**Background**

A supplier of optical-bench equipment sells to laboratories and to builders of small inspection machines. Its customers align and scan samples under microscopes and laser heads. They need a motorised XYZR positioning stage: two horizontal axes, one vertical, and a turning table on top.

**Goals**

- Travel: 50 mm in X and Y, 20 mm in Z, endless rotation.
- Payload on the table: 3.5 kg. Cables and tubes to the sample pull with up to 5 N at the table's rim.
- Speed: at least 5 mm/s in X and Y, 4 mm/s in Z, 20°/s in rotation.
- One full motor step moves a linear axis by 10 µm at most and the table by 0.02° at most. The controller only counts steps, so lost motion matters: none in X and Y under the cable pull, and 0.01° at most at the table.
- With the power off, every axis stays where it is and can still be moved by hand.

**Constraints**

- It bolts to a bench with M6 threads on a 25 mm grid.
- Sample holders centre in a Ø30 bore. They take M4 screws along the sides of a 50 mm square, 12.5 mm apart, or four M3 on a 50 mm circle.
- The existing controller gives 24 V, drives two-phase steppers and has one 9-pin D-sub cable for each axis. It needs end signals from the linear axes and a home signal from the table.
- Table face at most 210 mm above the bench with Z down. Swept area at most 475 x 400 mm, without the mating plugs. Mass at most 12 kg.
- Indoor laboratory use, some hours a day.
- 150 a year. A middle-priced product: accuracy sells it, but rivals' prices are known.
- The maker is a small precision firm with milling, turning and grinding. Suppliers nearby do sheet metal, castings, extrusions, mouldings, springs, gears, heat treatment, coatings and circuit boards, and motion parts come from catalogues.

---

**What the brief asks of each axis**

The horizontal axes carry everything above them. With a stack of about 10 kg and 3.5 kg of payload that is some 130 N, but they push only against guide friction and the 5 N cable pull. The lift raises the payload and an estimated 4.2 kg of its own top and the turning table: 7.7 x 9.81 = 76 N. The table turns against 5 N x 0.05 m = 0.25 N m. These forces are small. Step size, lost motion, height and holding without power decide the design.

**1. Three plates for two axes**

Two separate slides bolted together need four plates and a joint between them. I let X and Y share one middle plate, which carries guides on both faces. The stack is 43 mm high and 155 mm square.

Each axis runs on two crossed roller guides, 129 mm apart, with rails only 8 mm high. Crossed rollers hold both up and down. The lift's motor needs that, because it hangs well outside the guides. With 21 rollers in each cage and half of them facing the load, 130 N / 20 is about 6.5 N a roller before tilting. Set screws behind one outer rail give the preload.

**2. Lead screws beside the plates**

Screws on the centre lines would cross only 13 mm apart in height, and their nuts, 14 mm across the flats, would meet. I put each screw 23.5 mm outside its plate, under a cover that comes off on the bench. The price is a push off centre, which the guides must take as yaw.

- **Screw:** M6 x 1 gives 1 mm / 200 = 5 µm a step. A 2 mm lead would sit right on the 10 µm limit, and its steeper thread would lock less surely.
- **Motor:** the X screw lies 15 mm above the bench, so a 28.2 mm motor clears it by 0.9 mm. A 35 mm motor would not fit.
- **Force:** at half its 0.12 N m holding torque, less 0.01 N m for the nuts, it gives 2π x 0.05 / 0.001 x 0.24 = 75 N.
- **Lost motion:** one bronze nut is fixed. A second slides on shoulder screws, and a spring compressed from 12 to 7 mm pushes them apart with 10 N. That exceeds the 5 N pull and leaves 5 N for guide friction.
- **Fixed end:** a matched pair of 686 bearings. The far end is free.

**3. A wedge for the vertical axis**

The other axes leave 210 - 43 - 58 = 109 mm for the lift. An upright drive with a 77 mm motor, 25 mm coupling and 40 mm nut needs 142 mm before bearings or travel. A column at the side would fit, but the load would overhang its guides. So the screw lies flat and pushes a wedge. That takes 83 mm, and room for fingers brings the lift to 108.

A 4 mm ball screw alone would step 20 µm. The 3:8 slope makes it 7.5 µm and turns 53.3 mm of wedge travel into 20 mm of rise. A 1:2 slope gives exactly 10 µm, with no margin. A 1:4 slope needs 80 mm of run and a longer housing.

Level guides carry the wedge, inclined ones carry the follower, and upright ones on the back wall stop the follower from moving along. With the lift down, the wedge's tall end stands inside the drive housing.

The load asks 76 N x 1.5 mm / 2π = 0.018 N m of the motor. A 42 mm stepper could lift that, but its detent torque is of the same order, and a ball screw does not lock. I take a 57 mm stepper of 1.2 N m for its larger detent torque. At a stall it pushes 2π x 1.2 / 0.004 x 0.9 = 1.7 kN, so the screw runs in a 7000A angular contact pair, each good for 2.7 kN.

In a lift 83 mm high, the gap between walls and table would close from 22 to 2 mm, at a stall with the screw's 1.7 kN x 8/3, over 4 kN. A follower 25 mm taller leaves 26 mm at the lower stop, for fingers and cables; ISO 13854 asks 25 mm for a finger. Skirts 49 mm deep close the sides. The front wall stands 8 mm higher than the others: at full lift the follower's sloped underside would be 7 mm above a level one, and would shear a fingertip on its way down. The table ends flush with the follower there, so that it never comes down on that wall.

**4. A worm for the table**

Full steps of 0.02° need at least 90:1. Belts would take two stages and would not hold without power. A single-start worm on 180 teeth gives 0.01°, and its lead angle of 2.9° locks in ordinary grease.

- **Pair:** module 0.4, hardened steel worm of 8 mm pitch diameter, phosphor bronze wheel of 72 mm.
- **Torque:** a 42 mm stepper, run at 0.9 A, gives about 0.14 N m. At the table that is 0.14 x 180 x 0.21 = 5 N m against 0.25 needed.
- **Mesh:** the worm sits in a carrier that a set screw pushes toward the wheel. Set to 0.003 mm, the play is 0.003 / 36 rad = 0.0048°.
- **Main bearings:** two 6808. Only their outer rings have a spacer, so a threaded ring draws the inner rings together until the play is gone.

**5. Wires that never cross a joint**

Each axis has its own D-sub box beside its motor, and the two move together. Slotted light sensors mark the ends of X, Y and Z. In X and Y they trip 1 mm past the nominal travel and 1 mm before the stop; in Z, 1 mm of wedge travel before the stop. A magnet in the worm wheel passes a Hall switch once a turn. Knobs on the motors' rear shafts serve for moving by hand.

**6. Making 150 a year**

Moulds and casting patterns do not pay at this volume.

- Plates, housings, brackets and boxes: milled from 6061-T6 and anodised, with the bearing seats masked. Steel would weigh nearly three times as much.
- Side plates and board hatch: laser-cut 6061-T6. Skirts: cut and bent 5052.
- Retainers, thrust plate, clamp ring and flags: laser-cut 304 stainless.
- Spindle (C45), worm and lead screws (42CrMo4): turned, with ground bearing seats.
- Knobs, rotary table and scale ring (6061-T6), spacers and preload ring (C45), lead nuts (phosphor bronze): turned.
- Worm wheel: hobbed with stock on the flanks, then run in with abrasive against its own worm. The two stay a pair.
- Bought: guides, ball screw, bearings, motors, couplings, plugs and sensors.

**7. Assembly and service**

1. Fit both sets of guides to the middle plate, add base and top plate, and set the preload.
2. Add limit boards, nut arms, nuts and brackets, then screws, bearings, motors and boxes, then covers.
3. Build wedge, guides, ball screw and follower, and set them on the lift base. Add bearing block, walls, motor plate, motor, cover and side plates.
4. Slide the upper bearing into its housing and press the spindle, with the worm wheel already screwed to it, into the bearing. Add spacer, lower bearing, preload ring, clamp ring and foot. Slide in the worm carrier, add side cover, adapter and motor, run in the worm, wash, grease and set the mesh. Then fit the table and its scale ring.
5. Bolt the modules together from the bottom up. The lift's table covers the lift's bolts, so it goes on after them.

With the lift unbolted, its sensor board comes out through a hatch underneath. A plugged hole in the rotary housing takes grease for the wheel.

**8. Check against the brief**

| Target | Verdict |
|---|---|
| Travel 50, 50, 20 mm, endless | Met: stops at ±27 mm, and at -0.75 and 20.6 mm |
| Payload 3.5 kg | Met for the drives' force: Z is rated at 2000 N against 76; the guides under an off-centre load to be tested |
| Speed 5, 4 mm/s, 20°/s | Designed for 6, 5 and 25; motor torque at speed to be tested |
| Step 10 µm, 0.02° | Met: 5, 5, 7.5 µm and 0.01° |
| No lost motion in X and Y at 5 N | To be tested: depends on guide friction |
| Table play 0.01° | 0.0048° as set; to be tested all round the wheel |
| Stays put without power | X, Y and table lock by their threads; Z to be tested |
| Movable by hand | Met: a knob on each axis |
| Height 210 mm | Met: 209 |
| Swept area 475 x 400 mm | Met: 412 x 340, stop to stop |
| Mass 12 kg | Likely: 10.15 kg specified, but the pieces add up to an estimated 10.9, only 9% under; to be weighed and the specification corrected |
| Bench, holders | Met: six M6 holes on the 25 mm grid; Ø30 bore, M4 every 12.5 mm along a 50 mm square, four M3 on a 50 mm circle |
| 24 V, D-subs, signals | Each axis has a 24 V stepper, a DE-9 and its end or home sensors; pin order and phase currents (0.67, 0.67, 2 and 0.9 A) to be agreed with the buyer for the existing controller |
| Some hours a day | Not shown: wear of lead nuts and worm wheel to be worked out, for a service life the buyer has yet to name |
| Middle price | Not costed: bought parts and machining to be priced against the rivals before release |

Trade-offs I accept:

- The mesh setting is fine work: 0.003 mm of play is about 3° of the M3 screw.
- Once stacked, only one row of four bench bolts can be reached. The other two go in through the aperture before the lift is fitted.

Still open: only detent torque and friction hold the lift without current. Unless the motor's detent torque proves to exceed the load's 0.018 N m, the ball screw needs a friction drag that the knob can still overcome.

One thing I do not accept: under the rotary motor a whole hand fits. The gap there closes to 37 mm above the front wall and 49 mm above the lift's cover, at a stall with over 4 kN. That is room for a finger, but ISO 13854 asks 100 mm for a hand or wrist, so this need is missed. I will not release the model below until I have worked out a guard that keeps hands out at every height and leaves the rotary knob and plug in reach. The model still lacks it.

design.py (build123d, millimetres) builds the pieces and their assembly, and ends with product, the parts list, where each made piece names the folder of its shop programs. Its other words: bodies: what moves as one, the first standing still; joins: how the copies of a body hold; joints: a tree, each at 0 in the pose drawn; stops: copies that meet at the end of a range; loops: pins that close a linkage; couples: gears, screws, belts and cables; cables: drawn only; order: each copy with the way it comes from, and how far; show: about six seconds of the product at work; stands: false if it is held, hung or bolted down; mounted: what a wall, door or bench holds; along: threaded on before the wire is fixed; carries: the load of its use; yearly: how many are made in a year; spec: the ratings, loads, sizes and flows of such a product; drives: what moves each axis; tools: tool points with their payload; unit: two parts of one bought reducer or screw. Part 1 of 3:

FILE: design.py
"""Motorised XYZR positioning stage: crossed roller XY stage, wedge lift and worm-driven rotary table."""

from dataclasses import dataclass
from functools import cache
from math import atan, cos, degrees, pi, radians, sin, tan

from build123d import *


# ---------------------------------------------------------------- standard sizes
X, Y, Z = Vector(1, 0, 0), Vector(0, 1, 0), Vector(0, 0, 1)
PITCH = {2: 0.4, 2.5: 0.45, 3: 0.5, 4: 0.7, 5: 0.8, 6: 1}
CORE = {2: 1.6, 2.5: 2.05, 3: 2.5, 4: 3.3, 5: 4.2, 6: 5}
CLEARANCE = {2: 2.4, 2.5: 2.9, 3: 3.4, 4: 4.5, 5: 5.5, 6: 6.6}
COUNTERBORE = {2.5: 5, 3: 6, 4: 7.5, 5: 9.5, 6: 11}
CAP_HEAD = {2: (3.8, 1.5), 2.5: (4.5, 2), 3: (5.5, 2.5), 4: (7, 3), 5: (8.5, 4), 6: (10, 5)}  # ISO 4762: head, key
BUTTON_HEAD = {2.5: (4.7, 1.4, 1.5), 3: (5.7, 1.65, 2), 4: (7.6, 2.2, 2.5)}  # ISO 7380: head, height, key
BUTTON_BORE, BUTTON_SINK = 8, 2.4  # counterbore for an M4 button head
POINT = 0.5 / tan(radians(59))  # a drill point's length over its diameter
LEAD_IN, EDGE, SLIP, RELIEF = 0.3, 0.6, 0.05, 0.5
PIN_GRIP, PIN_PLAY = 0.02, 0.03  # a pin is pressed into one hole, reamed under size, and slips into the other
PROUD = 0.3  # a pair's outer rings stand out of their bore by more than two widths may fall short (0.24), so that the retainer clamps them
B684, B686, B7000, B6808 = (4, 5.6, 9, 4), (6, 8.2, 13, 5), (10, 15.1, 26, 8), (40, 44, 52, 7)  # bore, inner ring, outside, width
CLIP, GROMMET = (3.2, 7, 0.6), (4.2, 6, 7.5)  # groove, outside, thickness; bore, hole, flange
GUIDE_SCREW, LEAD_BUSH = (3, 5, 2, 4), (3, 4.5, 12)  # shoulder, its length, thread, its length; bore, outside, length

# Crossed roller guides with 3 mm rollers (VR3)
GUIDE_HALF, RAIL_H, RAIL_GAP, ROLLER, ROLLER_PITCH = 9, 8, 0.7, 3, 5
RAIL_PITCH, RAIL_HOLE, RAIL_SINK, END_SCREW, PRELOAD_GAP = 25, 5.5, 3.1, 5.1, 0.3
STAGE_RAIL, WEDGE_RAIL, UPRIGHT_RAIL = 150, 100, 50
ROLLERS = {STAGE_RAIL: 21, WEDGE_RAIL: 13, UPRIGHT_RAIL: 6}  # in each cage; the lift's are one short of a full cage, to clear the end screws at the stops


@dataclass(frozen=True)
class Motor:
    """A 1.8 degree stepper with a shaft at both ends; its front face has the NEMA sizes."""
    side: float
    holes: float
    screw: float
    deep: float  # of the fixing holes
    pilot: float
    shaft: float
    nose: float  # front shaft
    tail: float  # rear shaft
    front: float  # lengths of front bell, stator and rear bell
    stack: float
    rear: float
    boss: tuple  # the socket on the rear bell: how far it stands out, and its width

    @property
    def length(self):
        return self.front + self.stack + self.rear


NEMA11 = Motor(28.2, 23, 2.5, 3.2, 22, 5, 12, 9, 8, 35, 8, (8, 16))
NEMA17 = Motor(42, 31, 3, 4.8, 22, 5, 12.5, 13, 8, 21, 9, (1, 16))
NEMA23 = Motor(56.4, 47.14, 5.1, 5, 38.1, 6.35, 20.5, 16, 8, 58, 11, (10, 21))
MOTOR_FLANGE, PILOT_H, SHAFT_FLAT, MOTOR_PLUG = 5, 1.6, 0.5, 4


@dataclass(frozen=True)
class Knob:
    d: float
    rim: float
    hub_d: float
    hub: float
    gap: float  # from the motor's rear face
    motor: Motor
    teeth: int


STAGE_KNOB, ROTARY_KNOB, LIFT_KNOB = Knob(27, 7, 12, 5.5, 0.5, NEMA11, 84), Knob(30, 9, 12, 7, 2, NEMA17, 94), Knob(37, 9, 14, 10, 3, NEMA23, 116)
KNOB_EDGE, KNURL_DEPTH = 0.8, 0.2

# DE-9 plugs (IEC 60807-3, shell size E) and their boxes: width, length
DSUB_FLANGE, DSUB_POSTS, DSUB_POCKET = (12.5, 30.8, 0.8), 25, (11.5, 20)
SMALL_BOX, LIFT_BOX, BOX_H, BOX_SCREWS, BOX_FLOOR, BOX_WAY, WAY_D = (15, 32), (19, 42), 19, 6.5, 1.5, 4.5, LEAD_BUSH[1]  # 6 is left to draw the X and Y motors' plugs
BOX_DIMPLE = (1.5, 6, 3)  # in the top of the lift's box: diameter, x, y

# Limit boards and flags
BOARD_ENDS, BOARD_W, BOARD_T, SENSORS, BOARD_SCREWS, SOCKET_X, PLUG_TOP = (-33.5, 40.5), 9, 1.6, 57, 44, 36, 6.3
FLAG_T, FLAG_FACE, FLAG_TIP, FLAG_FOOT, FLAG_SCREWS, FLAG_ROW = 0.8, 9, 4.1, ((-3, 13), (3, 8.2)), (3, 10), 5.5
SLIDE_BLADE, WEDGE_BLADE = 5, 2  # each breaks a beam 1 before its stop, and past the nominal travel
HATCH, HATCH_T, HATCH_SCREWS, HATCH_SLOT = ((-36, 43), 27), 2.5, ((-25, 9), (32, -9)), (11, 1.5)  # with the lift unbolted, its board comes out from below

# ---------------------------------------------------------------- XY stage
STAGE, STAGE_H, STAGE_R, PLATE_H, FLANGE_T = 155, 43, 3, 19, 4
STAGE_GUIDE, TRAVEL = 64.5, 27  # 25 each way, 1 to the limit sensor and 1 more to the stop
APERTURE, APERTURE_R = 80, 8
STOP_X, STOP_PIN, STOP_SLOT, STOP_SEAT = 47.5, (6, 12), (8, 3.5), 8.5
LIFT_BOLTS = 125
# M6 on the bench's 25 grid, all open from above with X run to +25. The row of four beside the carriage holds the stack as delivered;
# the other two are reached through the aperture, where the modules are stacked on the bench
BENCH_HOLES = [*((x, 68) for x in (-50, -25, 25, 50)), *((x, -57) for x in (-25, 25))]
PLATE_Z = STAGE_H - PLATE_H
BOSS_X, BOSS_Z = STAGE_GUIDE - GUIDE_HALF, FLANGE_T / 2 + RAIL_H

# The drives: x outward and y along the lead screw, from the screw's axis at the plate's middle
DRIVE_OUT, DRIVE_Z, LEAD_D, LEAD, COLLAR_D = 23.5, 28, 6, 1, 8
COVER_X, COVER_L, COVER_Z, COVER_WALL, COVER_R, COVER_POCKET_R = (-23, 12.5), 120, (-16, 13), 2, 2.5, 4.5
COVER_SCREWS, COVER_SCREW_Y = (-13.5, 6.5), 52
OVER_SCREWS = (-18, -6)  # in the other wall, so that the X cover, which is turned over, is screwed from above too
MOTOR_Y, MOUNT_T, CHEEK, CHEEK_GAP = 84.5, 3.5, (92, 11), 0.9
BLOCK_X, BLOCK_Y, BLOCK_Z, BRIDGE = (-22, 10.3), (43.5, 55.5), (-13.9, 11), (-11.5, -7.5, 6)
FOOT_T, FOOT_Y, FOOT_TOP, FOOT_SCREWS, BOARD_Y, BOARD_Z = 5, (22.5, 55), -4.7, (33, 40), -18.5, -9.25
DRIVE_PIN, PIN_SEAT, FOOT_PINS, ARM_PINS = (3, 8), 4.5, (25.5, 47), 16  # they set bracket and arm parallel to the guides
RIB_X, RIB_Y, SENSOR_WAY, ARM_RELIEF = -9, 29, (6.8, -10.3), (-10.5, -6.5)
NUT_Y, ARM_L, ARM_HALF, ARM_OUT, ARM_FOOT, ARM_FOOT_Z, ARM_SCREWS, ARM_SCREW_Z = -9, 20, 10.5, 8, 36, 3, 28, 7.5
NUT_D, NUT_BODY, NUT_FLANGE, NUT_FLATS, NUT_SCREWS, NUT_FLOAT = 10, 7, (21, 3), 14, 16, 1
NUT_PLAY = 0.4  # in the arm's bore and round the screws: the nuts find the lead screw's line, with the slide run up to the bearings, before one is tightened
SPRING_D, SPRING_WIRE, SPRING_COILS, SPRING_FREE = 9.6, 0.8, 3, 12  # 10 N between the nuts
SPRING_L = ARM_L + NUT_FLOAT - 2 * NUT_BODY
SCREW_TIP, SCREW_NOSE, SCREW_RELIEF, LEAD_CENTRE = -53, 3, (38, 40.65), 2.5

# The fixed end that lead screws and worm share, from the bearings' shoulder
PAIR, SPACER_L, FINE_PITCH, END_RELIEF, END_THREAD, END_L, SHOULDER_D = 2 * B686[3], 3, 0.75, (11.3, 13.15), 17, 26, 11
RETAINER_T, RETAINER_D, RETAINER_SCREWS, RETAINER_R = 1.5, 16, 17, 2.3
SMALL_COUPLING, LIFT_COUPLING, COUPLING_AT = (14, 18, 2), (20, 25, 2.5), 17.5  # diameter, length, clamp screws
COUPLING_HUB, COUPLING_RELIEF = 0.32, 0.6  # a hub's share of the length; between the hubs the bore clears the shafts

# ---------------------------------------------------------------- lift: z from the underside of its base
LIFT, LIFT_R, LIFT_BASE_T, LIFT_TABLE_Z, LIFT_TABLE_T = 150, 5, 12, 98, 10  # at the lower stop the table is still 26 above the walls, for fingers
BODY_X, SIDE_T, WALL_T, WALL_TOP, FRONT_WALL_TOP, SIDE_SCREWS = 54, 3, 8, 71, 79, (22, 63)  # at full lift the front wall still covers the follower's lower edge
HOUSING_X, HOUSING_Y, HOUSING_TOP, HOUSING_R, MOTOR_PLATE_T, SCREW_Z = 50, -126, 67, 7, 11, 34
PLATE_SCREWS, LIFT_BOX_X, SLOT_L, BOLT_SINK = (35, 6.5), 30, 50, 7.5
TABLE_HOLES = (65, 60, 25)
SLOPE, BALL_LEAD, BALL_D, RAIL_SHIFT = 3 / 8, 4, 12, 27
WEDGE_STOPS, STOP_PAD = (-2, 55), 10  # the nominal rise of 20 takes the wedge from 0 to 53.3
ANGLE, RISE, MID_STROKE = degrees(atan(SLOPE)), [y * SLOPE for y in WEDGE_STOPS], sum(WEDGE_STOPS) / 2
FLOOR_Z, SEAT_Z, LEVEL_GUIDE, SLOPE_GUIDE, WEDGE_X = 6, 7, 41, 27, 40.5
WEDGE_Y, WEDGE_TOP, RIB_W, BULKHEAD, TROUGH = (-90.5, 9.5), 62, 5, (-62, -48), (16, 21)
FOLLOWER_RAIL, FOLLOWER_FRONT, FOLLOWER_BOTTOM, WINDOW, TUNNEL_Z, TABLE_SCREWS = (-11, 32), -66.5, 11, (48, 68), 24, (36, 84)
UPRIGHT_Z, UPRIGHT_DROP, PORTAL, WALL_SCREWS, PRELOAD_SCREWS = 44.5, 6, (42, 64.5), (46, 18), (-37.5, 0, 37.5)
BALL_NUT, BALL_FLANGE, BALL_PCD, BALL_TIP, BALL_END = (24, 30), (40, 30, 10), 32, 27, (8, -115.5)  # SFU1204: the nut is 40 long with its flange
BALL_NUT_WAY = (80, 20, 2.5)  # length, width and depth of the relief in the follower's slope
SUPPORT_X, SUPPORT_Y, SUPPORT_HALF, SUPPORT_FOOT, SUPPORT_SCREWS = 15, (-100, -82), 17, (31.5, -114, 22.5), (26.5, (-99.5, -109))
SUPPORT_LEG, SUPPORT_SEAT = 10, 9.5  # the foot's two legs, and how deep the motor plate's dowels sit in them
THRUST_T, THRUST_SCREWS, THRUST_BORE, BALL_SPACER = 3, (11, 13), 22, (13.5, 4)
SKIRT_T, SKIRT_H, SKIRT_W, SKIRT_SCREWS = 1, 49, 12.5, (25, 7.5)  # at full lift the skirts still reach into the side plates
HOOD_WALL, HOOD_ROOF, HOOD_R, HOOD_SCREWS = 6.5, 2.5, 7.5, (46.5, (-93, -119))  # with Y run forward, a key reaches both pairs from below
HOOD_GAP = 0.4  # to the front wall: the cover is set down between it and the motor plate
POCKET_FRONT, SEAT_BACK, POCKET_R, LIFT_BOARD, CABLE_GROOVE = -96, 42, 3.5, (17.5, -25, 3), (7, -123)
WEDGE_MID, WEDGE_Z, INSIDE_Y = sum(WEDGE_Y) / 2, SEAT_Z + RAIL_H, LIFT / 2 - WALL_T
LEVEL_Y, LIFT_MOTOR_Y, WEDGE_FLAG_FACE, BALL_SHOULDER = WEDGE_MID + RAIL_SHIFT, HOUSING_Y - MOTOR_PLATE_T, WEDGE_Z - LIFT_BOARD[2], SUPPORT_Y[1] + PROUD
DOWNHILL, NORMAL = Vector(0, 1, -SLOPE).normalized(), Vector(0, SLOPE, 1).normalized()
FOLLOWER_AT = Vector(0, *FOLLOWER_RAIL)
WEDGE_AT = FOLLOWER_AT + Vector(0, -RAIL_SHIFT, RAIL_SHIFT * SLOPE)

# ---------------------------------------------------------------- rotary table: z from the underside of its foot
ROTARY_FOOT, ROTARY_X, ROTARY_Y, ROTARY_TOP, ROTARY_R = (111, 97, 8), 54.5, 47.5, 44, 3
ROTARY_BOLTS, ROTARY_BOLT_Z, FOOT_BOLTS, DOWEL = (44.5, 41), 32, (40, 72), (4, 16)
TABLE_D, TABLE_TOP, TABLE_BORE, GRID, INNER_PCD, FIXING_PCD = 90, 58, 30, 25, 50, 63
RING_D, RING_Z, RING_R, TICK_STEP, TICKS, TICK_D, TICK_DEPTH, RING_SCREW_Z = 100, (46, 57.5), 2, 2, (3.5, 5.5), 1.5, 0.12, 54
INDEX_ANGLE, INDEX_R, INDEX_DEPTH = -30, (49, 56), 0.3
WORM_X, WORM_Z, ADAPTER, ADAPTER_T, ADAPTER_PLATE, ADAPTER_PLATE_T = 40, 30, 44, 8, ((-33, 52), (9.5, 42)), 5.5
ADAPTER_SCREWS, SIDE_COVER_T, SIDE_COVER_SCREWS, MESH_SCREW = ((-27, 15.5), (10, 14.5), (-9, 28)), 4, ((-27.5, 14), (35, 14)), (-26.5, 33)
# The worm drive
MODULE, TEETH, PRESSURE, BACKLASH, WORM_L = 0.4, 180, 20, 0.003, 15
WHEEL_W, WHEEL_D, WHEEL_PCD, THROAT = 8, MODULE * (TEETH + 2), 56, 0.045  # how far the throat sinks into each flank, along the pitch circle
WORM_D, WORM_LEAD = 2 * WORM_X - MODULE * TEETH, pi * MODULE
HELIX, WORM_NECK, WORM_CENTRE = degrees(atan(MODULE / WORM_D)), 6.8, 2
CARRIER_HALF, CARRIER_BACK, CARRIER_STEP, CARRIER_SCREWS, LUGS, WORM_ROOM = (10, 11), 33, 3.5, (34, 5), (-31.5, -20, 21), 6
FORK_GAP, FORK_BORE, FORK_SPIGOT, ROOM_R = 14, 16.4, (19, 4), 3.2
BEARING_GAP, LIP_D, LIP_T, CAVITY_D = 2, 49, 1.5, 76
CLAMP_D, CLAMP_T, CLAMP_PCD, GREASE_PLUG = 69, 3, 59, (5, 6)
SPINDLE_Z, SPINDLE_RELIEF, SPINDLE_FLANGE, SPIGOT, TABLE_LIP = 1.5, (6.15, 8.3), (70, 4), (36, 3), (94, 44.5)
PRELOAD_D, PRELOAD_NOSE, NOTCH = 47.5, 1, (4, 1.5)
HOME_SWITCH, HOME_Y, HOME_Z, MAGNET, MAGNET_Y = (4, 14), -26, 22, (3, 2), -28  # diameter and length of each; the switch's tip and axis
FOOT_H, HOUSING_SIDE = ROTARY_FOOT[2], ROTARY_X - SIDE_COVER_T
BEARING_Z, WHEEL_TOP = FOOT_H - PROUD, WORM_Z + WHEEL_W / 2
BEARING_TOP, FLANGE_TOP, WORM_SHOULDER = BEARING_Z + 2 * B6808[3] + BEARING_GAP, WHEEL_TOP + SPINDLE_FLANGE[1], LUGS[0] + PAIR - PROUD
ADAPTER_Y = -ROTARY_Y - ADAPTER_PLATE_T
ROTARY_MOTOR_Y = ADAPTER_Y - ADAPTER_T
ROTARY_Z = STAGE_H + LIFT_TABLE_Z + LIFT_TABLE_T


# ---------------------------------------------------------------- features
def block(x, y, z, r=0, mode=Mode.ADD):
    """A block between the limits x, y and z, with upright corners of radius r."""
    with BuildSketch(Plane.XY.offset(min(z))) as plan:
        with Locations((sum(x) / 2, sum(y) / 2)):
            Rectangle(abs(x[1] - x[0]), abs(y[1] - y[0]))
        if r:
            fillet(plan.vertices(), r)
    extrude(plan.sketch, abs(z[1] - z[0]), mode=mode)


def both(half):
    return -half, half


def pairs(half_x, half_y):
    return [(x, y) for x in both(half_x) for y in both(half_y)]


def circle_of(d, count, start=0):
    return [(d / 2 * cos(radians(start + k * 360 / count)), d / 2 * sin(radians(start + k * 360 / count))) for k in range(count)]


def section(points):
    """The half section through (diameter, z) points."""
    return Face(Wire.make_polygon([(d / 2, 0, z) for d, z in points]))


def turn(points, mode=Mode.ADD):
    revolve(section(points), Axis.Z, mode=mode)


def sleeve(bore, d, z0, z1, edge=0.2):
    """The section of a plain ring with broken outer edges."""
    return [(bore, z0), (d - 2 * edge, z0), (d, z0 + edge), (d, z1 - edge), (d - 2 * edge, z1), (bore, z1)]


def socket(key, plane, depth):
    with BuildSketch(plane) as hexagon:
        RegularPolygon(key / 2, 6, major_radius=False)
    extrude(hexagon.sketch, -depth, mode=Mode.SUBTRACT)


def outer_edges(part, axis, end):
    return part.faces().sort_by(axis)[end].outer_wire().edges()


@dataclass(frozen=True)
class Holes:
    """Holes of one kind: their mouths, the way in, and the full diameter's depth."""
    name: str
    kind: str  # tap, drill, ream or bore
    d: float
    mouths: list
    into: Vector
    depth: float
    through: bool = True
    head: tuple = ()  # counterbore: diameter, depth
    sink: float = 0  # countersink's diameter

    @property
    def drilled(self):
        """The drill's diameter, and how deep its full diameter goes."""
        if self.kind == "tap":
            return CORE[self.d], self.depth + (0 if self.through else 1.5 * PITCH[self.d] + 0.1)
        if self.kind == "ream":
            return round(self.d - 0.2, 1), self.depth + (0 if self.through else 0.6)
        return self.d, self.depth

    def cutter(self):
        d, depth = self.drilled
        if self.head:
            mouth = [(self.head[0], 0), self.head, (self.d, self.head[1])]
        else:
            mouth = [(self.sink, 0), (self.d, (self.sink - self.d) / 2)] if self.sink else [(self.d, 0)]
        end = [(0, self.depth)]
        if not self.through and self.kind != "bore":
            end = [(d, self.depth), (d, depth)] * (d != self.d) + [(0, depth + POINT * d)]
        return Solid.revolve(section([(0, 0), *mouth, (self.d, self.depth), *end]), 360, Axis.Z)

    def seats(self, depth=None):
        """Where the screws' heads bear, or what stands so deep in the holes."""
        depth = (self.head[1] if self.head else 0) if depth is None else depth
        return [Plane(Vector(p) + self.into * depth, z_dir=-self.into).location for p in self.mouths]


def tapped(name, m, mouths, into, depth, through=False):
    return Holes(name, "tap", m, mouths, into, depth, through)


def clearing(name, m, mouths, into, depth, sunk=0, head=0):
    return Holes(name, "drill", CLEARANCE[m], mouths, into, depth, head=(head or COUNTERBORE[m], sunk) if sunk else ())


def countersunk(name, m, mouths, into, depth):
    return Holes(name, "drill", CLEARANCE[m], mouths, into, depth, sink=2.24 * m)


def drilled(name, d, mouths, into, depth, through=True):
    return Holes(name, "drill", d, mouths, into, depth, through)


def reamed(name, d, mouths, into, depth, through=False):
    return Holes(name, "ream", d, mouths, into, depth, through, sink=d + 2 * LEAD_IN)


def bored(name, d, mouths, into, depth, through=False):
    return Holes(name, "bore", d, mouths, into, depth, through, sink=d + 2 * LEAD_IN)


def table(*holes):
    return {h.name: h for h in holes}


def drill(holes):
    for h in holes.values():
        add([Plane(p, z_dir=h.into) * h.cutter() for p in h.mouths], mode=Mode.SUBTRACT)


def rail_holes(length):
    return [RAIL_PITCH * (k + 0.5) - length / 2 for k in range(length // RAIL_PITCH)]


def motor_holes(motor):
    return pairs(motor.holes / 2, motor.holes / 2)


# ---------------------------------------------------------------- bought parts
@cache
def make_cap_screw(d, length):
    head, key = CAP_HEAD[d]
    with BuildPart() as screw:
        turn([(0, -length), (0.76 * d, -length), (d, 0.12 * d - length), (d, 0), (head, 0), (head, 0.9 * d), (head - 0.2 * d, d), (0, d)])
        socket(key, Plane.XY.offset(d), 0.55 * d)
    return screw.part


def button(d):
    head, high, _ = BUTTON_HEAD[d]
    return [(head, 0), (head, 0.15 * high), (0.91 * head, 0.4 * high), (0.5 * head, high), (0, high)]


@cache
def make_button_screw(d, length):
    with BuildPart() as screw:
        turn([(0, -length), (0.76 * d, -length), (d, 0.12 * d - length), (d, 0), *button(d)])
        socket(BUTTON_HEAD[d][2], Plane.XY.offset(BUTTON_HEAD[d][1]), 0.4 * d)
    return screw.part


@cache
def make_sunk_screw(d, length):
    with BuildPart() as screw:
        turn([(0, -length), (0.8 * d, -length), (d, 0.1 * d - length), (d, -0.62 * d), (2.24 * d, 0), (0, 0)])
        socket(d - 1, Plane.XY, 0.44 * d)
    return screw.part


@cache
def make_set_screw(d, length):
    with BuildPart() as screw:
        turn([(0, -length), (0.76 * d, -length), (d, 0.12 * d - length), (d, 0), (0, 0)])
        socket(d / 2, Plane.XY, 0.52 * d)
    return screw.part


def make_shoulder_screw():
    shoulder, length, d, thread_length = GUIDE_SCREW
    with BuildPart() as screw:
        turn([(0, -thread_length), (0.76 * d, -thread_length), (d, 0.12 * d - thread_length), (d, 0), (shoulder, 0), (shoulder, length), (5, length), (5, length + 2), (0, length + 2)])
        socket(2, Plane.XY.offset(length + 2), 1.3)
    return screw.part


def make_thin_nut(d, flats):
    corners, high = flats / cos(radians(30)), d / 2
    with BuildPart() as nut:
        with BuildSketch():
            RegularPolygon(corners / 2, 6)
        extrude(amount=high)
        turn([(d, 0), (flats, 0), (corners + 0.1, high / 5), (corners + 0.1, high * 4 / 5), (flats, high), (d, high)], Mode.INTERSECT)
    return nut.part


def make_clip():
    groove, outside, t = CLIP
    with BuildPart() as clip:
        with BuildSketch():
            Circle(outside / 2)
            Circle(groove / 2, mode=Mode.SUBTRACT)
            Rectangle(outside, 0.84 * groove, align=(Align.MIN, Align.CENTER), mode=Mode.SUBTRACT)
        extrude(amount=t)
    return clip.part


def grommet_length(box):
    return (box[1] - DSUB_POCKET[1]) / 2 + RELIEF


def make_grommet(box):  # it lines the hole through the box's end wall
    (bore, d, flange), length = GROMMET, grommet_length(box)
    with BuildPart() as grommet:
        turn([(bore, -length), (d - 0.6, -length), (d + 0.2, 0.6 - length), (d + 0.2, 0), (flange, 0), (flange, 0.5), (flange - 0.6, 0.8), (bore, 0.8)])
    return grommet.part


def make_lead_bush():
    bore, d, length = LEAD_BUSH
    with BuildPart() as bush:
        turn(sleeve(bore, d + 0.2, 0, length, 0.4))
    return bush.part


def make_pin(d, length):
    with BuildPart() as pin:
        turn(sleeve(0, d, 0, length, d / 10))
    return pin.part


def make_inner_ring(bore, ring, outside, width):
    with BuildPart() as inner:
        turn([(bore + 0.4, 0), (ring, 0), (ring, width), (bore + 0.4, width), (bore, width - 0.2), (bore, 0.2)])
    return inner.part


def make_outer_ring(bore, ring, outside, width):
    with BuildPart() as outer:
        turn(sleeve(ring + 0.4, outside, 0, width, 0.3))
    return outer.part


@cache
def make_rail(length):
    """One rail with its two end screws, along y beside the rollers' line; it is mounted on its lower face."""
    vee, half = ROLLER * 0.71, RAIL_H / 2
    with BuildPart() as rail:
        with BuildSketch(Plane.XZ):
            Polygon((-GUIDE_HALF, -half), (-RAIL_GAP, -half), (-RAIL_GAP, RAIL_GAP - vee), (-vee, 0), (-RAIL_GAP, vee - RAIL_GAP),
                    (-RAIL_GAP, half), (-GUIDE_HALF, half), align=None)
        extrude(amount=length / 2, both=True)
        drill(table(Holes("M4 with room for an M3 head", "drill", 4, [(-RAIL_HOLE, y, half) for y in rail_holes(length)], -Z, RAIL_H, head=(6, RAIL_SINK))))
        for way in both(1):
            end = Plane((-END_SCREW, way * length / 2, 0), z_dir=(0, way, 0))
            add(end * Solid.revolve(section([(0, 0), *button(4)]), 360, Axis.Z))
            socket(BUTTON_HEAD[4][2], end.offset(BUTTON_HEAD[4][1]), 1.6)
    return rail.part


def make_cage(rollers):
    """Crossed rollers in their brass strip."""
    with BuildPart() as cage:
        Box(0.6, rollers * ROLLER_PITCH, RAIL_H - 1)
        for k in range(rollers):
            with Locations((0, (k - (rollers - 1) / 2) * ROLLER_PITCH, 0)):
                Cylinder(ROLLER / 2, ROLLER - 0.2, rotation=(0, 45 * (-1) ** k, 0))
    return cage.part


def motor_outline(motor, inset, corner):
    """The 57 mm frame has its corners hollowed for the screws; the smaller ones are chamfered."""
    side = motor.side - 2 * inset
    with BuildSketch() as outline:
        Rectangle(side, side)
        if motor is NEMA23:
            with Locations(*pairs(motor.side / 2, motor.side / 2)):
                RectangleRounded(20 + 2 * inset, 20 + 2 * inset, 5.5, mode=Mode.SUBTRACT)
            fillet([v for v in outline.vertices() if max(abs(v.X), abs(v.Y)) > side / 2 - 0.01], 2.5)
        else:
            chamfer(outline.vertices(), corner)
    return outline.sketch


def motor_room(motor):
    """Takes out the room of the rotor and its shaft."""
    shaft, core, z0, z1 = motor.shaft + 0.06, 0.55 * motor.side + 0.5, -motor.front - motor.stack, -motor.front
    turn([(0, 5), (shaft, 5), (shaft, z1), (core, z1), (core, z0), (shaft, z0), (shaft, -motor.length), (0, -motor.length)], Mode.SUBTRACT)


def make_motor_front(motor):
    with BuildPart() as bell:
        extrude(motor_outline(motor, 0, motor.side / 11), -motor.front)
        if motor is NEMA23:
            block(both(motor.side / 2), both(motor.side / 2), (-MOTOR_FLANGE, 0), 4.5)
        turn(sleeve(0, motor.pilot, -1, PILOT_H))
        drill(table(drilled("fixing", motor.screw, [(x, y, 0) for x, y in motor_holes(motor)], -Z, motor.deep)))
        motor_room(motor)
    return bell.part


def make_motor_stator(motor):
    with BuildPart() as stator:
        extrude(Pos(0, 0, -motor.front) * motor_outline(motor, 0.2, motor.side / 8), -motor.stack)
        motor_room(motor)
    return stator.part


def make_motor_rear(motor):
    z, (out, wide) = -motor.length, motor.boss
    ties = circle_of(58, 4, 32.5) if motor is NEMA23 else motor_holes(motor)
    head = 3.6 if motor is not NEMA17 else 6.4
    with BuildPart() as bell:
        extrude(Pos(0, 0, z) * motor_outline(motor, 0, motor.side / 11), motor.rear)
        chamfer(outer_edges(bell, Axis.Z, 0), EDGE)
        block((0, motor.side / 2 + out), both(wide / 2), (z, z + motor.rear), 1)
        turn(sleeve(0, motor.side - (7 if motor is NEMA23 else 9), z - 1, z + 0.3, 0.1), Mode.SUBTRACT)
        for x, y in ties:
            with Locations((x, y, z)):
                Cylinder(head / 2, 4, mode=Mode.SUBTRACT)
            with Locations((x, y, z + 1.2)):
                Cylinder(head / 2 - 0.5, 1.6)
            socket(head / 3, Plane((x, y, z + 0.4), z_dir=-Z), 1)
        motor_room(motor)
    return bell.part


def plug_place(motor):
    """Where the leads leave: the 28 mm motor's plug looks forward, the others' sideways."""
    edge = motor.side / 2 + motor.boss[0]
    if motor is NEMA11:
        return Plane((edge - 3, 0, motor.rear - motor.length), x_dir=X, z_dir=Z)
    return Plane((edge, 0, motor.rear / 2 - motor.length), x_dir=-Z, z_dir=X)


def make_motor_plug(motor):
    wide = motor.boss[1] - 3
    with BuildPart() as plug:
        block(both(2.4), both(wide / 2), (0, MOTOR_PLUG - 1))
        block(both(2.7), both(wide / 2 + 0.7), (MOTOR_PLUG - 1, MOTOR_PLUG))
        with Locations((0, 0, MOTOR_PLUG)), GridLocations(0, wide / 6.5, 1, 6):
            Box(2, 1.4, 1, mode=Mode.SUBTRACT)
    return plug.part


def make_motor_rotor(motor):
    d, core, z0, z1, end = motor.shaft, 0.55 * motor.side, 0.05 - motor.front - motor.stack, -0.05 - motor.front, -motor.length - motor.tail
    with BuildPart() as rotor:
        turn([(0, end), (d - 0.6, end), (d, end + 0.3), (d, z0), (core, z0), (core, z1), (d, z1), (d, motor.nose - 0.3), (d - 0.6, motor.nose), (0, motor.nose)])
        block(both(d), (d / 2 - SHAFT_FLAT, d), (end, -motor.length - 0.5), mode=Mode.SUBTRACT)
    return rotor.part


def coupling_screws(d, length, screw):
    """The clamp screws, one across the slit of each hub."""
    return Holes("clamp", "drill", screw, [(0.33 * d, d / 2, z) for z in (0.16 * length, 0.84 * length)], -Y, d, head=(CAP_HEAD[screw][0] + 0.2, 0.39 * d))


def make_coupling(d, length, screw, first, second):
    """A beam coupling with a slit clamping hub at each end."""
    hub, relief = COUPLING_HUB * length, max(first, second) + COUPLING_RELIEF
    with BuildPart() as coupling:
        turn([(first, 0), (d - 0.8, 0), (d, 0.4), (d, length - 0.4), (d - 0.8, length), (second, length), (second, length - hub), (relief, length - hub), (relief, hub), (first, hub)])
        for k in range(5):
            z = hub + k * (length - 2 * hub) / 4
            block(((-1) ** k * -0.28 * d, (-1) ** k * d), both(d), (z - 0.2, z + 0.2), mode=Mode.SUBTRACT)
        for ends in ((0, hub), (length - hub, length)):
            block((0, d), both(0.3), ends, mode=Mode.SUBTRACT)
        drill(table(coupling_screws(d, length, screw)))
    return coupling.part


def dsub_outline(wide, long):
    lean = wide * tan(radians(10))
    with BuildSketch() as outline:
        Polygon((-wide / 2, -long / 2), (wide / 2, lean - long / 2), (wide / 2, long / 2 - lean), (-wide / 2, long / 2), align=None)
        fillet(outline.vertices(), wide / 3.5)
    return outline.sketch


def make_dsub():
    wide, long, t = DSUB_FLANGE
    with BuildPart() as plug:
        block(both(wide / 2), both(long / 2), (0, t), 1)
        extrude(dsub_outline(9.2, 18.6), t + 6)
        extrude(Pos(0, 0, t) * dsub_outline(8.4, 17.8), 6, mode=Mode.SUBTRACT)
        extrude(dsub_outline(10.4, 19), -4)
        with Locations(*[(-1.42, 2.77 * (k - 2), -0.5) for k in range(5)], *[(1.42, 2.77 * (k - 1.5), -0.5) for k in range(4)]):
            Cylinder(0.5, 13)
        drill(table(drilled("posts", 3.1, [(0, y, t) for y in both(DSUB_POSTS / 2)], -Z, t)))
    return plug.part


def make_jack_post():
    with BuildPart() as post:
        with BuildSketch():
            RegularPolygon(2.5, 6, major_radius=False)
        extrude(amount=5)
        turn([(0, -5), (2.4, -5), (3, -4.7), (3, 0), (0, 0)])
        turn([(0, 1), (2.85, 1), (2.85, 5), (0, 5)], Mode.SUBTRACT)  # 4-40 UNC for the cable's hood
    return post.part


def make_interrupter():
    with BuildPart() as sensor:
        block(both(2), both(2.5), (0, 5))
        block(both(2), both(1.1), (1.5, 5), mode=Mode.SUBTRACT)
    return sensor.part


def make_home_switch():
    d, length = HOME_SWITCH
    with BuildPart() as switch:
        turn(sleeve(0, d, 0, length, 0.4))
    return switch.part


def make_board_socket():
    with BuildPart() as housing:
        block(both(1.45), both(3), (0, 4.25))
        block(both(1.2), both(2.5), (4.25, PLUG_TOP))
        block(both(0.6), both(2.1), (PLUG_TOP - 0.8, PLUG_TOP), mode=Mode.SUBTRACT)
    return housing.part


def make_ball_screw():
    """Along z as it lies along the lift's y; its ends are machined by the supplier."""
    (d, end), shoulder = BALL_END, BALL_SHOULDER
    thread = shoulder - 2 * B7000[3] - BALL_SPACER[1] - 5.5
    with BuildPart() as screw:
        turn([(0, end), (d - 1, end), (d, end + 0.5), (d, thread), (B7000[0], thread), (B7000[0], shoulder), (BALL_D, shoulder),
              (BALL_D, BALL_TIP - 1), (BALL_D - 2, BALL_TIP), (0, BALL_TIP)])
    return screw.part


BALL_NUT_HOLES = clearing("flange", 4, [(x, y, -BALL_FLANGE[2]) for x, y in circle_of(BALL_PCD, 4, 45)], Z, BALL_FLANGE[2])


def make_ball_nut():
    (d, length), (flange, flats, t) = BALL_NUT, BALL_FLANGE
    with BuildPart() as nut:
        turn([(BALL_D + 0.1, -t), (flange, -t), (flange, 0), (d - 0.04, 0), (d - 0.04, length - 0.5), (d - 1, length), (BALL_D + 0.1, length)])
        block(both(flats / 2), both(flange), (-t, length), mode=Mode.INTERSECT)
        drill(table(BALL_NUT_HOLES, clearing("unused", 4, [(0, y, -t) for y in both(BALL_PCD / 2)], Z, t)))
    return nut.part


# ---------------------------------------------------------------- pieces that the axes share
def knob_profile(knob):
    """From the hub's end to the face."""
    top = knob.hub + knob.rim
    return [(knob.hub_d - 2 * LEAD_IN, 0), (knob.hub_d, LEAD_IN), (knob.hub_d, knob.hub), (knob.d - 2 * KNOB_EDGE, knob.hub),
            (knob.d, knob.hub + KNOB_EDGE), (knob.d, top - KNOB_EDGE), (knob.d - 2 * KNOB_EDGE, top)]


def knob_holes(knob):
    return table(reamed("shaft", round(knob.motor.shaft + 0.03, 2), [(0, 0, 0)], Z, knob.motor.tail - knob.gap + 0.2),
                 tapped("set screw", 3, [(0, knob.hub_d / 2, knob.hub / 2)], -Y, knob.hub_d / 2 - 1.5, True))


def make_knob(knob):
    with BuildPart() as part:
        turn([(0, 0), *knob_profile(knob), (0, knob.hub + knob.rim)])
        with BuildSketch(Plane.XY.offset(knob.hub)):  # a straight knurl on all four knobs
            with PolarLocations(knob.d / 2, knob.teeth):
                RegularPolygon(KNURL_DEPTH, 4)
        extrude(amount=knob.rim, mode=Mode.SUBTRACT)
        drill(knob_holes(knob))
    return part.part


def make_stage_knob():
    return make_knob(STAGE_KNOB)


def make_lift_knob():
    return make_knob(LIFT_KNOB)


def make_rotary_knob():
    return make_knob(ROTARY_KNOB)


def box_holes(wide, long):
    end, (dimple, *place) = (long - DSUB_POCKET[1]) / 2 + 2, BOX_DIMPLE
    return table(tapped("jack posts", 3, [(wide, long / 2 + y, 0) for y in both(DSUB_POSTS / 2)], -X, 5),
                 tapped("fixing", 2.5, [(wide / 2, 0, z) for z in both(BOX_SCREWS)], Y, 5.3),
                 drilled("sensor leads", WAY_D, [(BOX_WAY, 0, 0)], Y, end),
                 drilled("motor leads", GROMMET[1], [(BOX_WAY, long, 0)], -Y, end),
                 *[drilled("dimple", dimple, [(*place, -BOX_H / 2)], Z, RELIEF, False)] * ((wide, long) == LIFT_BOX))


def plug_box(wide, long):
    """It stands on its end y = 0; the plug sits on the face x = wide."""
    with BuildPart() as box:
        block((0, wide), (0, long), both(BOX_H / 2))
        chamfer(outer_edges(box, Axis.X, -1), EDGE)
        with BuildSketch(Plane.YZ.offset(wide)):
            with Locations((long / 2, 0)):
                RectangleRounded(DSUB_POCKET[1], DSUB_POCKET[0], 3.2)
        extrude(amount=BOX_FLOOR - wide, mode=Mode.SUBTRACT)
        drill(box_holes(wide, long))
    return box.part


def make_plug_box():
    return plug_box(*SMALL_BOX)


def make_lift_plug_box():
    return plug_box(*LIFT_BOX)


BOARD_HOLES = drilled("screws", 2.2, [(x, 0, BOARD_T) for x in both(BOARD_SCREWS / 2)], -Z, BOARD_T)


def make_limit_board():
    with BuildPart() as board:
        block(BOARD_ENDS, both(BOARD_W / 2), (0, BOARD_T))
        drill(table(BOARD_HOLES))
    return board.part


def flag_holes(face):
    return clearing("screws", 2, [(x, FLAG_ROW, face - FLAG_T) for x in FLAG_SCREWS], Z, FLAG_T)


def flag(blade, face):
    """In the board's frame: the foot lies above it, and the blade reaches down into the sensors' slots."""
    t = FLAG_T
    with BuildPart() as part:
        with BuildSketch(Plane.YZ) as bend:
            Polygon((-t / 2, FLAG_TIP), (t / 2, FLAG_TIP), (t / 2, face - t), (FLAG_ROW - 2, face - t), (FLAG_ROW - 2, face), (-t / 2, face), align=None)
            fillet(bend.vertices().sort_by_distance((-t / 2, face))[0], 2 * t)
            fillet(bend.vertices().sort_by_distance((t / 2, face - t))[0], t)
        extrude(amount=blade / 2, both=True)
        block(*FLAG_FOOT, (face - t, face))
        drill(table(flag_holes(face)))
    return part.part


def make_slide_flag():
    return flag(SLIDE_BLADE, FLAG_FACE)


def make_wedge_flag():
    return flag(WEDGE_BLADE, WEDGE_FLAG_FACE)


RETAINER_HOLES = drilled("screws", 2.2, [(0, y, RETAINER_T) for y in both(RETAINER_SCREWS / 2)], -Z, RETAINER_T)


def make_bearing_retainer():
    with BuildPart() as retainer:
        with BuildSketch():
            Circle(RETAINER_D / 2)
            SlotCenterToCenter(RETAINER_SCREWS, 2 * RETAINER_R, rotation=90)
            Circle(SHOULDER_D / 2, mode=Mode.SUBTRACT)
        extrude(amount=RETAINER_T)
        drill(table(RETAINER_HOLES))
    return retainer.part


BEARING_SPACER = (B686[0] + 0.1, 8, 0, SPACER_L)
BALL_SCREW_SPACER = (B7000[0] + 0.1, BALL_SPACER[0], 0, BALL_SPACER[1])
RING_SPACER = (LIP_D - 1, B6808[2] - 0.1, 0, BEARING_GAP)


def spacer(sizes):
    with BuildPart() as ring:
        turn(sleeve(*sizes))
    return ring.part


def make_bearing_spacer():
    return spacer(BEARING_SPACER)


def make_ball_screw_spacer():
    return spacer(BALL_SCREW_SPACER)


def make_ring_spacer():
    return spacer(RING_SPACER)


def centre_hole(d, z):
    return [(0, z + d / 2 / tan(radians(30))), (d, z)]


def fixed_end():
    """Journal, lock nut thread M6 x 0.75 and coupling seat, from the shoulder at z = 0 outward."""
    d, (r0, r1) = B686[0], END_RELIEF
    return [(d, 0), (d, r0), (4.9, r0), (4.9, r1), (d, r1), (d, END_THREAD - 0.5), (5, END_THREAD), (5, END_L - LEAD_IN), (5 - 2 * LEAD_IN, END_L)]


# ---------------------------------------------------------------- XY stage
def slide_holes():
    return [clearing("rail screws", 4, [(x, y, PLATE_H) for x in both(STAGE_GUIDE + RAIL_HOLE) for y in rail_holes(STAGE_RAIL)], -Z, PLATE_H - RAIL_H, 5.5),
            tapped("preload", 3, [(STAGE / 2, y, RAIL_H / 2) for y in rail_holes(STAGE_RAIL)], -X, STAGE / 2 - STAGE_GUIDE - GUIDE_HALF - PRELOAD_GAP, True),
            tapped("nut arm", 3, [(STAGE / 2, NUT_Y + y, DRIVE_Z + ARM_SCREW_Z - PLATE_Z) for y in both(ARM_SCREWS / 2)], -X, 6),
            reamed("arm pins", DRIVE_PIN[0] - PIN_GRIP, [(STAGE / 2, NUT_Y + y, DRIVE_Z + ARM_SCREW_Z - PLATE_Z) for y in both(ARM_PINS / 2)], -X, PIN_SEAT)]


WEB = PLATE_H - RAIL_H - RELIEF
LIFT_POINTS = pairs(LIFT_BOLTS / 2, SLOT_L / 2)  # the lift is bolted through the ends of its slots; its corner holes stay free
BASE_HOLES = table(*slide_holes(), clearing("bench", 6, [(x, y, PLATE_H - WEB) for x, y in BENCH_HOLES], Z, WEB, 6.5))
TOP_HOLES = table(*slide_holes(), tapped("lift", 6, [(x, y, PLATE_H) for x, y in LIFT_POINTS], -Z, WEB, True))


def slide_plate(holes):
    """A channel along y, open downward, whose walls back the outer rails; the drive lies on its +x side."""
    wall = STAGE_GUIDE + GUIDE_HALF
    with BuildPart() as plate:
        block(both(STAGE / 2), both(STAGE / 2), (0, PLATE_H), STAGE_R)
        chamfer(outer_edges(plate, Axis.Z, -1) + outer_edges(plate, Axis.Z, 0), EDGE)
        block((-wall, wall + PRELOAD_GAP), both(STAGE), (0, RAIL_H), mode=Mode.SUBTRACT)
        block(both(STAGE_GUIDE + RELIEF), both(STAGE), (0, RAIL_H + RELIEF), mode=Mode.SUBTRACT)
        block(both(APERTURE / 2), both(APERTURE / 2), (0, PLATE_H), APERTURE_R, Mode.SUBTRACT)
        with BuildSketch(Plane.XY.offset(RAIL_H + RELIEF)):
            with Locations((STOP_X, 0)):
                SlotOverall(2 * TRAVEL + STOP_PIN[0], STOP_SLOT[0], rotation=90)
        extrude(amount=STOP_SLOT[1], mode=Mode.SUBTRACT)
        drill(holes)
    return plate.part


def make_base_plate():
    return slide_plate(BASE_HOLES)


def make_top_plate():
    return slide_plate(TOP_HOLES)


def turned_over(holes):
    """The same holes for the X axis: the Y axis turned over about the plates' diagonal."""
    over = lambda p: Vector(-Vector(p).Y, -Vector(p).X, -Vector(p).Z)
    return Holes("X " + holes.name, holes.kind, holes.d, [over(p) for p in holes.mouths], over(holes.into), holes.depth, holes.through, holes.head, holes.sink)


PAD_Z, SIDE_Z = FLANGE_T / 2 + RELIEF, DRIVE_Z + BOARD_Z - STAGE_H / 2
Y_SIDE = [tapped("rails", 3, [(x, y, PAD_Z) for x in both(STAGE_GUIDE - RAIL_HOLE) for y in rail_holes(STAGE_RAIL)[1:-1]], -Z, 6),
          tapped("rail ends", 3, [(x, y, PAD_Z) for x in both(STAGE_GUIDE - RAIL_HOLE) for y in rail_holes(STAGE_RAIL)[::5]], -Z, 2 * PAD_Z, True),
          reamed("stop pin", STOP_PIN[0] - PIN_GRIP, [(STOP_X, 0, BOSS_Z)], -Z, STOP_SEAT),
          tapped("bracket", 3, [(STAGE / 2, y, SIDE_Z) for y in FOOT_SCREWS], -X, 8),
          reamed("bracket pins", DRIVE_PIN[0] - PIN_GRIP, [(STAGE / 2, y, SIDE_Z) for y in FOOT_PINS], -X, PIN_SEAT),
          tapped("board", 2, [(STAGE / 2, BOARD_Y + y, SIDE_Z) for y in both(BOARD_SCREWS / 2)], -X, 5.2)]
MIDDLE_HOLES = table(*Y_SIDE, *map(turned_over, Y_SIDE))


def make_middle_plate():
    with BuildPart() as plate:
        block(both(STAGE / 2), both(STAGE / 2), both(FLANGE_T / 2), STAGE_R)
        for half, z in ((STAGE_GUIDE - RELIEF, PAD_Z), (BOSS_X, BOSS_Z)):
            block(both(half), both(STAGE / 2), (0, z))
            block(both(STAGE / 2), both(half), (-z, 0))
        block(both(APERTURE / 2), both(APERTURE / 2), both(BOSS_Z), APERTURE_R, Mode.SUBTRACT)
        drill(MIDDLE_HOLES)
    return plate.part


MOUNT_Y, SHOULDER_Y, STAGE_BOX_X = MOTOR_Y - MOUNT_T, BLOCK_Y[1] + PROUD - PAIR, NEMA11.side / 2 + 0.4
PIN_HOLE, PIN_DEPTH = DRIVE_PIN[0] + PIN_PLAY, DRIVE_PIN[1] - PIN_SEAT + RELIEF
BRACKET_HOLES = table(
    bored("bearings", B686[2], [(0, BLOCK_Y[1], 0)], -Y, PAIR - PROUD),
    drilled("shoulder", SHOULDER_D, [(0, BLOCK_Y[1], 0)], -Y, BLOCK_Y[1] - BLOCK_Y[0]),
    tapped("retainer", 2, [(0, BLOCK_Y[1], z) for z in both(RETAINER_SCREWS / 2)], -Y, 5.2),
    drilled("key to the motor screw", 2.8, [(-NEMA11.holes / 2, RIB_Y, -NEMA11.holes / 2)], Y, BLOCK_Y[1] - RIB_Y),
    drilled("sensor leads", WAY_D, [(SENSOR_WAY[0], BLOCK_Y[0], SENSOR_WAY[1])], Y, BLOCK_Y[1] - BLOCK_Y[0]),
    bored("pilot", NEMA11.pilot + SLIP, [(0, MOTOR_Y, 0)], -Y, MOUNT_T, True),  # NEMA 11
    clearing("motor", 2.5, [(x, MOTOR_Y, z) for x, z in motor_holes(NEMA11)], -Y, MOUNT_T),
    clearing("box", 2.5, [(STAGE_BOX_X + SMALL_BOX[0] / 2, MOTOR_Y, z) for z in both(BOX_SCREWS)], -Y, MOUNT_T),
    reamed("toe pin", PIN_HOLE, [(-DRIVE_OUT, FOOT_PINS[0], BOARD_Z)], X, FOOT_T, True),
    reamed("heel pin", PIN_HOLE, [(-DRIVE_OUT, FOOT_PINS[1], BOARD_Z)], X, PIN_DEPTH),
    clearing("foot", 3, [(RIB_X, y, BOARD_Z) for y in FOOT_SCREWS], -X, RIB_X + DRIVE_OUT, RIB_X + DRIVE_OUT - FOOT_T),
    tapped("cover", 2.5, [(x, COVER_SCREW_Y, BLOCK_Z[1]) for x in COVER_SCREWS], -Z, 4.7),
    tapped("cover, turned over", 2.5, [(x, COVER_SCREW_Y, BLOCK_Z[0]) for x in OVER_SCREWS], Z, 4.7))

def make_drive_bracket():
    half, ear = NEMA11.side / 2, STAGE_BOX_X + SMALL_BOX[0]
    with BuildPart() as bracket:
        block((-DRIVE_OUT, FOOT_T - DRIVE_OUT), FOOT_Y, (BLOCK_Z[0], FOOT_TOP))
        block((-DRIVE_OUT, RIB_X), (RIB_Y, FOOT_Y[1]), (BLOCK_Z[0], FOOT_TOP))  # bears a knob that is forced against the stop
        block(BLOCK_X, BLOCK_Y, BLOCK_Z)
        block((BLOCK_X[0], BRIDGE[0]), (BLOCK_Y[1], MOUNT_Y), BRIDGE[1:])
        block(both(half), (MOUNT_Y, MOTOR_Y), both(half))
        block((0, ear), (MOUNT_Y, MOTOR_Y), both(BOX_H / 2))
        block((BLOCK_X[0], -half), (MOUNT_Y, MOTOR_Y), (BRIDGE[1], CHEEK[1]))
        block((BLOCK_X[0], -half - CHEEK_GAP), (MOTOR_Y, CHEEK[0]), (BRIDGE[1], CHEEK[1]))
        with BuildSketch(Plane.XZ.offset(-MOTOR_Y)):  # the sensor leads' way into the plug box
            with Locations((ear, 0)):
                SlotCenterToCenter(2 * (SMALL_BOX[0] - BOX_WAY), WAY_D)
        extrude(amount=MOUNT_T, mode=Mode.SUBTRACT)
        drill(BRACKET_HOLES)
    return bracket.part


COVER_HOLES = table(countersunk("screws", 2.5, [(x, COVER_SCREW_Y, COVER_Z[1]) for x in COVER_SCREWS], -Z, COVER_WALL),
                    countersunk("screws, turned over", 2.5, [(x, COVER_SCREW_Y, COVER_Z[0]) for x in OVER_SCREWS], Z, COVER_WALL))


def make_drive_cover():
    with BuildPart() as cover:
        block(COVER_X, both(COVER_L / 2), COVER_Z)
        fillet(cover.edges().filter_by(Axis.Z).group_by(Axis.X)[-1].sort_by(Axis.Y)[0], COVER_R)
        chamfer(outer_edges(cover, Axis.Z, -1) + outer_edges(cover, Axis.Z, 0), EDGE)
        with BuildSketch(Plane.YZ.offset(COVER_X[0])):  # open toward the plate and the motor
            with Locations((COVER_WALL + COVER_L / 2, sum(COVER_Z) / 2)):
                RectangleRounded(2 * COVER_L, COVER_Z[1] - COVER_Z[0] - 2 * COVER_WALL, COVER_POCKET_R)
        extrude(amount=COVER_X[1] - COVER_X[0] - COVER_WALL, mode=Mode.SUBTRACT)
        drill(COVER_HOLES)
    return cover.part


ARM_FACE = FLAG_FACE - DRIVE_OUT
ARM_HOLES = table(
    drilled("nuts", NUT_D + NUT_PLAY, [(0, NUT_Y + ARM_L / 2, 0)], -Y, ARM_L),
    tapped("fixed nut", 2.5, [(0, NUT_Y - ARM_L / 2, z) for z in both(NUT_SCREWS / 2)], Y, 6),
    tapped("floating nut", GUIDE_SCREW[2], [(0, NUT_Y + ARM_L / 2, z) for z in both(NUT_SCREWS / 2)], -Y, 4.8),
    clearing("foot", 3, [(-DRIVE_OUT, NUT_Y + y, ARM_SCREW_Z) for y in both(ARM_SCREWS / 2)], X, FOOT_T),
    reamed("pins", PIN_HOLE, [(-DRIVE_OUT, NUT_Y + y, ARM_SCREW_Z) for y in both(ARM_PINS / 2)], X, PIN_DEPTH),
    tapped("flag", 2, [(ARM_FACE, BOARD_Y + y, BOARD_Z + FLAG_ROW) for y in FLAG_SCREWS], X, 4))


def make_nut_arm():
    ends = (NUT_Y - ARM_L / 2, NUT_Y + ARM_L / 2)
    with BuildPart() as arm:
        block((ARM_FACE, ARM_OUT), ends, both(ARM_HALF))
        block((-DRIVE_OUT, ARM_FACE), ends, (ARM_FOOT_Z, ARM_HALF))
        block((-DRIVE_OUT, FOOT_T - DRIVE_OUT), (NUT_Y - ARM_FOOT / 2, NUT_Y + ARM_FOOT / 2), (ARM_FOOT_Z, ARM_HALF))
        block((ARM_FACE, ARM_RELIEF[0]), ends, (-ARM_HALF, ARM_RELIEF[1]), mode=Mode.SUBTRACT)  # passes over the board's plug and lead
        drill(ARM_HOLES)
    return arm.part


NUT_HOLES = table(drilled("screws", GUIDE_SCREW[0] + NUT_PLAY, [(0, y, NUT_FLANGE[1]) for y in both(NUT_SCREWS / 2)], -Z, NUT_FLANGE[1]))
NUT_PROFILE = [(NUT_D - 2 * LEAD_IN, -NUT_BODY), (NUT_D, LEAD_IN - NUT_BODY), (NUT_D, 0), (NUT_FLANGE[0], 0), NUT_FLANGE]


def make_lead_nut():
    with BuildPart() as nut:
        turn([(LEAD_D, -NUT_BODY), *NUT_PROFILE, (LEAD_D, NUT_FLANGE[1])])
        block(both(NUT_FLATS / 2), both(NUT_FLANGE[0]), both(NUT_BODY), mode=Mode.INTERSECT)
        drill(NUT_HOLES)
    return nut.part


def make_nut_spring():
    with BuildPart() as spring:
        turn([(SPRING_D - 2 * SPRING_WIRE, 0), (SPRING_D, 0), (SPRING_D, SPRING_L), (SPRING_D - 2 * SPRING_WIRE, SPRING_L)])
    return spring.part


LEAD_TIP, LEAD_RELIEF, LEAD_NECK = SCREW_TIP - SHOULDER_Y, [y - SHOULDER_Y for y in SCREW_RELIEF], LEAD_D - 1.4 * LEAD
LEAD_NOSE = [(LEAD_NECK, LEAD_TIP), (LEAD_NECK, LEAD_TIP + SCREW_NOSE), (LEAD_D, LEAD_TIP + SCREW_NOSE + 0.7)]


def make_lead_screw():  # M6 x 1
    r0, r1 = LEAD_RELIEF
    with BuildPart() as screw:
        turn([*centre_hole(LEAD_CENTRE, LEAD_TIP), *LEAD_NOSE, (LEAD_D, r0), (LEAD_NECK, r0), (LEAD_NECK, r1), (COLLAR_D, r1), (COLLAR_D, 0), *fixed_end(), (0, END_L)])
    return screw.part


# ---------------------------------------------------------------- lift
LEVEL_OUT = LEVEL_GUIDE + GUIDE_HALF
LEVEL_PRELOAD = [(-LIFT / 2, LEVEL_Y + y, SEAT_Z + 2.4) for y in PRELOAD_SCREWS]
LIFT_BASE_HOLES = table(
    clearing("bolts", 6, [(x, y, LIFT_BASE_T) for x, y in pairs(LIFT_BOLTS / 2, LIFT_BOLTS / 2)], -Z, LIFT_BASE_T, BOLT_SINK),
    tapped("bearing block", 4, [(x, y, LIFT_BASE_T) for x in both(SUPPORT_SCREWS[0]) for y in SUPPORT_SCREWS[1]], -Z, LIFT_BASE_T, True),
    tapped("hatch", 2.5, [(LIFT_BOARD[0] + y, LIFT_BOARD[1] - x, FLOOR_Z) for x, y in HATCH_SCREWS], -Z, FLOOR_Z - LIFT_BOARD[2], True),
    clearing("rail screws", 4, [(x, LEVEL_Y + y, 0) for x in both(LEVEL_GUIDE + RAIL_HOLE) for y in rail_holes(WEDGE_RAIL)], Z, SEAT_Z, 3, BUTTON_BORE),
    clearing("walls", 3, [(x, y, 0) for x, y in pairs(WALL_SCREWS[0], LIFT / 2 - WALL_T / 2)] + [(x, LIFT / 2 - WALL_T / 2, 0) for x in both(WALL_SCREWS[1])], Z, LIFT_BASE_T, 5),
    clearing("cover", 2.5, [(x, y, 0) for x in both(HOOD_SCREWS[0]) for y in HOOD_SCREWS[1]], Z, LIFT_BASE_T, 5),
    tapped("motor plate", 5, [(x, HOUSING_Y, PLATE_SCREWS[1]) for x in both(PLATE_SCREWS[0])], Y, 9.6),
    drilled("preload access", CLEARANCE[3], LEVEL_PRELOAD, X, 17.5, False),
    tapped("preload", 3, LEVEL_PRELOAD, X, LIFT / 2 - LEVEL_OUT - PRELOAD_GAP, True))


def make_lift_base():
    with BuildPart() as base:
        with BuildSketch() as plan:
            RectangleRounded(LIFT, LIFT, LIFT_R)
            Rectangle(2 * HOUSING_X, -HOUSING_Y, align=(Align.CENTER, Align.MAX))
            fillet([v for v in plan.vertices() if abs(abs(v.X) - HOUSING_X) < 0.01 and v.Y > HOUSING_Y + 1], 3.5)
        extrude(amount=LIFT_BASE_T)
        chamfer(outer_edges(base, Axis.Z, -1) + outer_edges(base, Axis.Z, 0), EDGE)
        block((-LEVEL_OUT - PRELOAD_GAP, LEVEL_OUT), (-INSIDE_Y, SEAT_BACK), (SEAT_Z, LIFT_BASE_T), POCKET_R, Mode.SUBTRACT)
        block(both(LEVEL_GUIDE + RELIEF), (POCKET_FRONT, INSIDE_Y + RELIEF), (FLOOR_Z, LIFT_BASE_T), POCKET_R, Mode.SUBTRACT)
        block([LIFT_BOARD[0] + x for x in both(CABLE_GROOVE[0] / 2)], (CABLE_GROOVE[1], 0), (FLOOR_Z, LIFT_BASE_T), 3.2, Mode.SUBTRACT)
        for (wide, spare), ends, top in ((HATCH_SLOT, BOARD_ENDS, LIFT_BASE_T), ((HATCH[1] + 2 * RELIEF, RELIEF), HATCH[0], LIFT_BOARD[2])):
            block([LIFT_BOARD[0] + x for x in both(wide / 2)], (LIFT_BOARD[1] - ends[1] - spare, LIFT_BOARD[1] - ends[0] + spare), (0, top), 3.2, Mode.SUBTRACT)
        for wide, depth in ((COUNTERBORE[6], BOLT_SINK), (CLEARANCE[6], LIFT_BASE_T)):
            with BuildSketch(Plane.XY.offset(LIFT_BASE_T)):
                with GridLocations(LIFT_BOLTS, 0, 2, 1):
                    SlotCenterToCenter(SLOT_L, wide, rotation=90)
            extrude(amount=-depth, mode=Mode.SUBTRACT)
        drill(LIFT_BASE_HOLES)
    return base.part


HATCH_HOLES = table(countersunk("screws", 2.5, [(x, y, -HATCH_T) for x, y in HATCH_SCREWS], Z, HATCH_T),
                    tapped("board", 2, [(x, 0, 0) for x in both(BOARD_SCREWS / 2)], -Z, HATCH_T, True))


def make_board_hatch():
    """In the frame of the board that it carries."""
    with BuildPart() as hatch:
        block(HATCH[0], both(HATCH[1] / 2), (-HATCH_T, 0), 3)
        drill(HATCH_HOLES)
    return hatch.part


def on_slope(centre, x, along, above):
    return centre + X * x + DOWNHILL * along + NORMAL * above


def slope_cut(centre, x, n):
    """Takes away what lies between the limits x across the slope and n above the inclined rollers."""
    with BuildSketch(Plane(centre + NORMAL * n[0], x_dir=X, z_dir=NORMAL)) as strip:
        with Locations((sum(x) / 2, 0)):
            Rectangle(abs(x[1] - x[0]), 2 * LIFT)
    extrude(strip.sketch, n[1] - n[0], mode=Mode.SUBTRACT)


WEDGE_BLADE_Y = LIFT_BOARD[1] - MID_STROKE
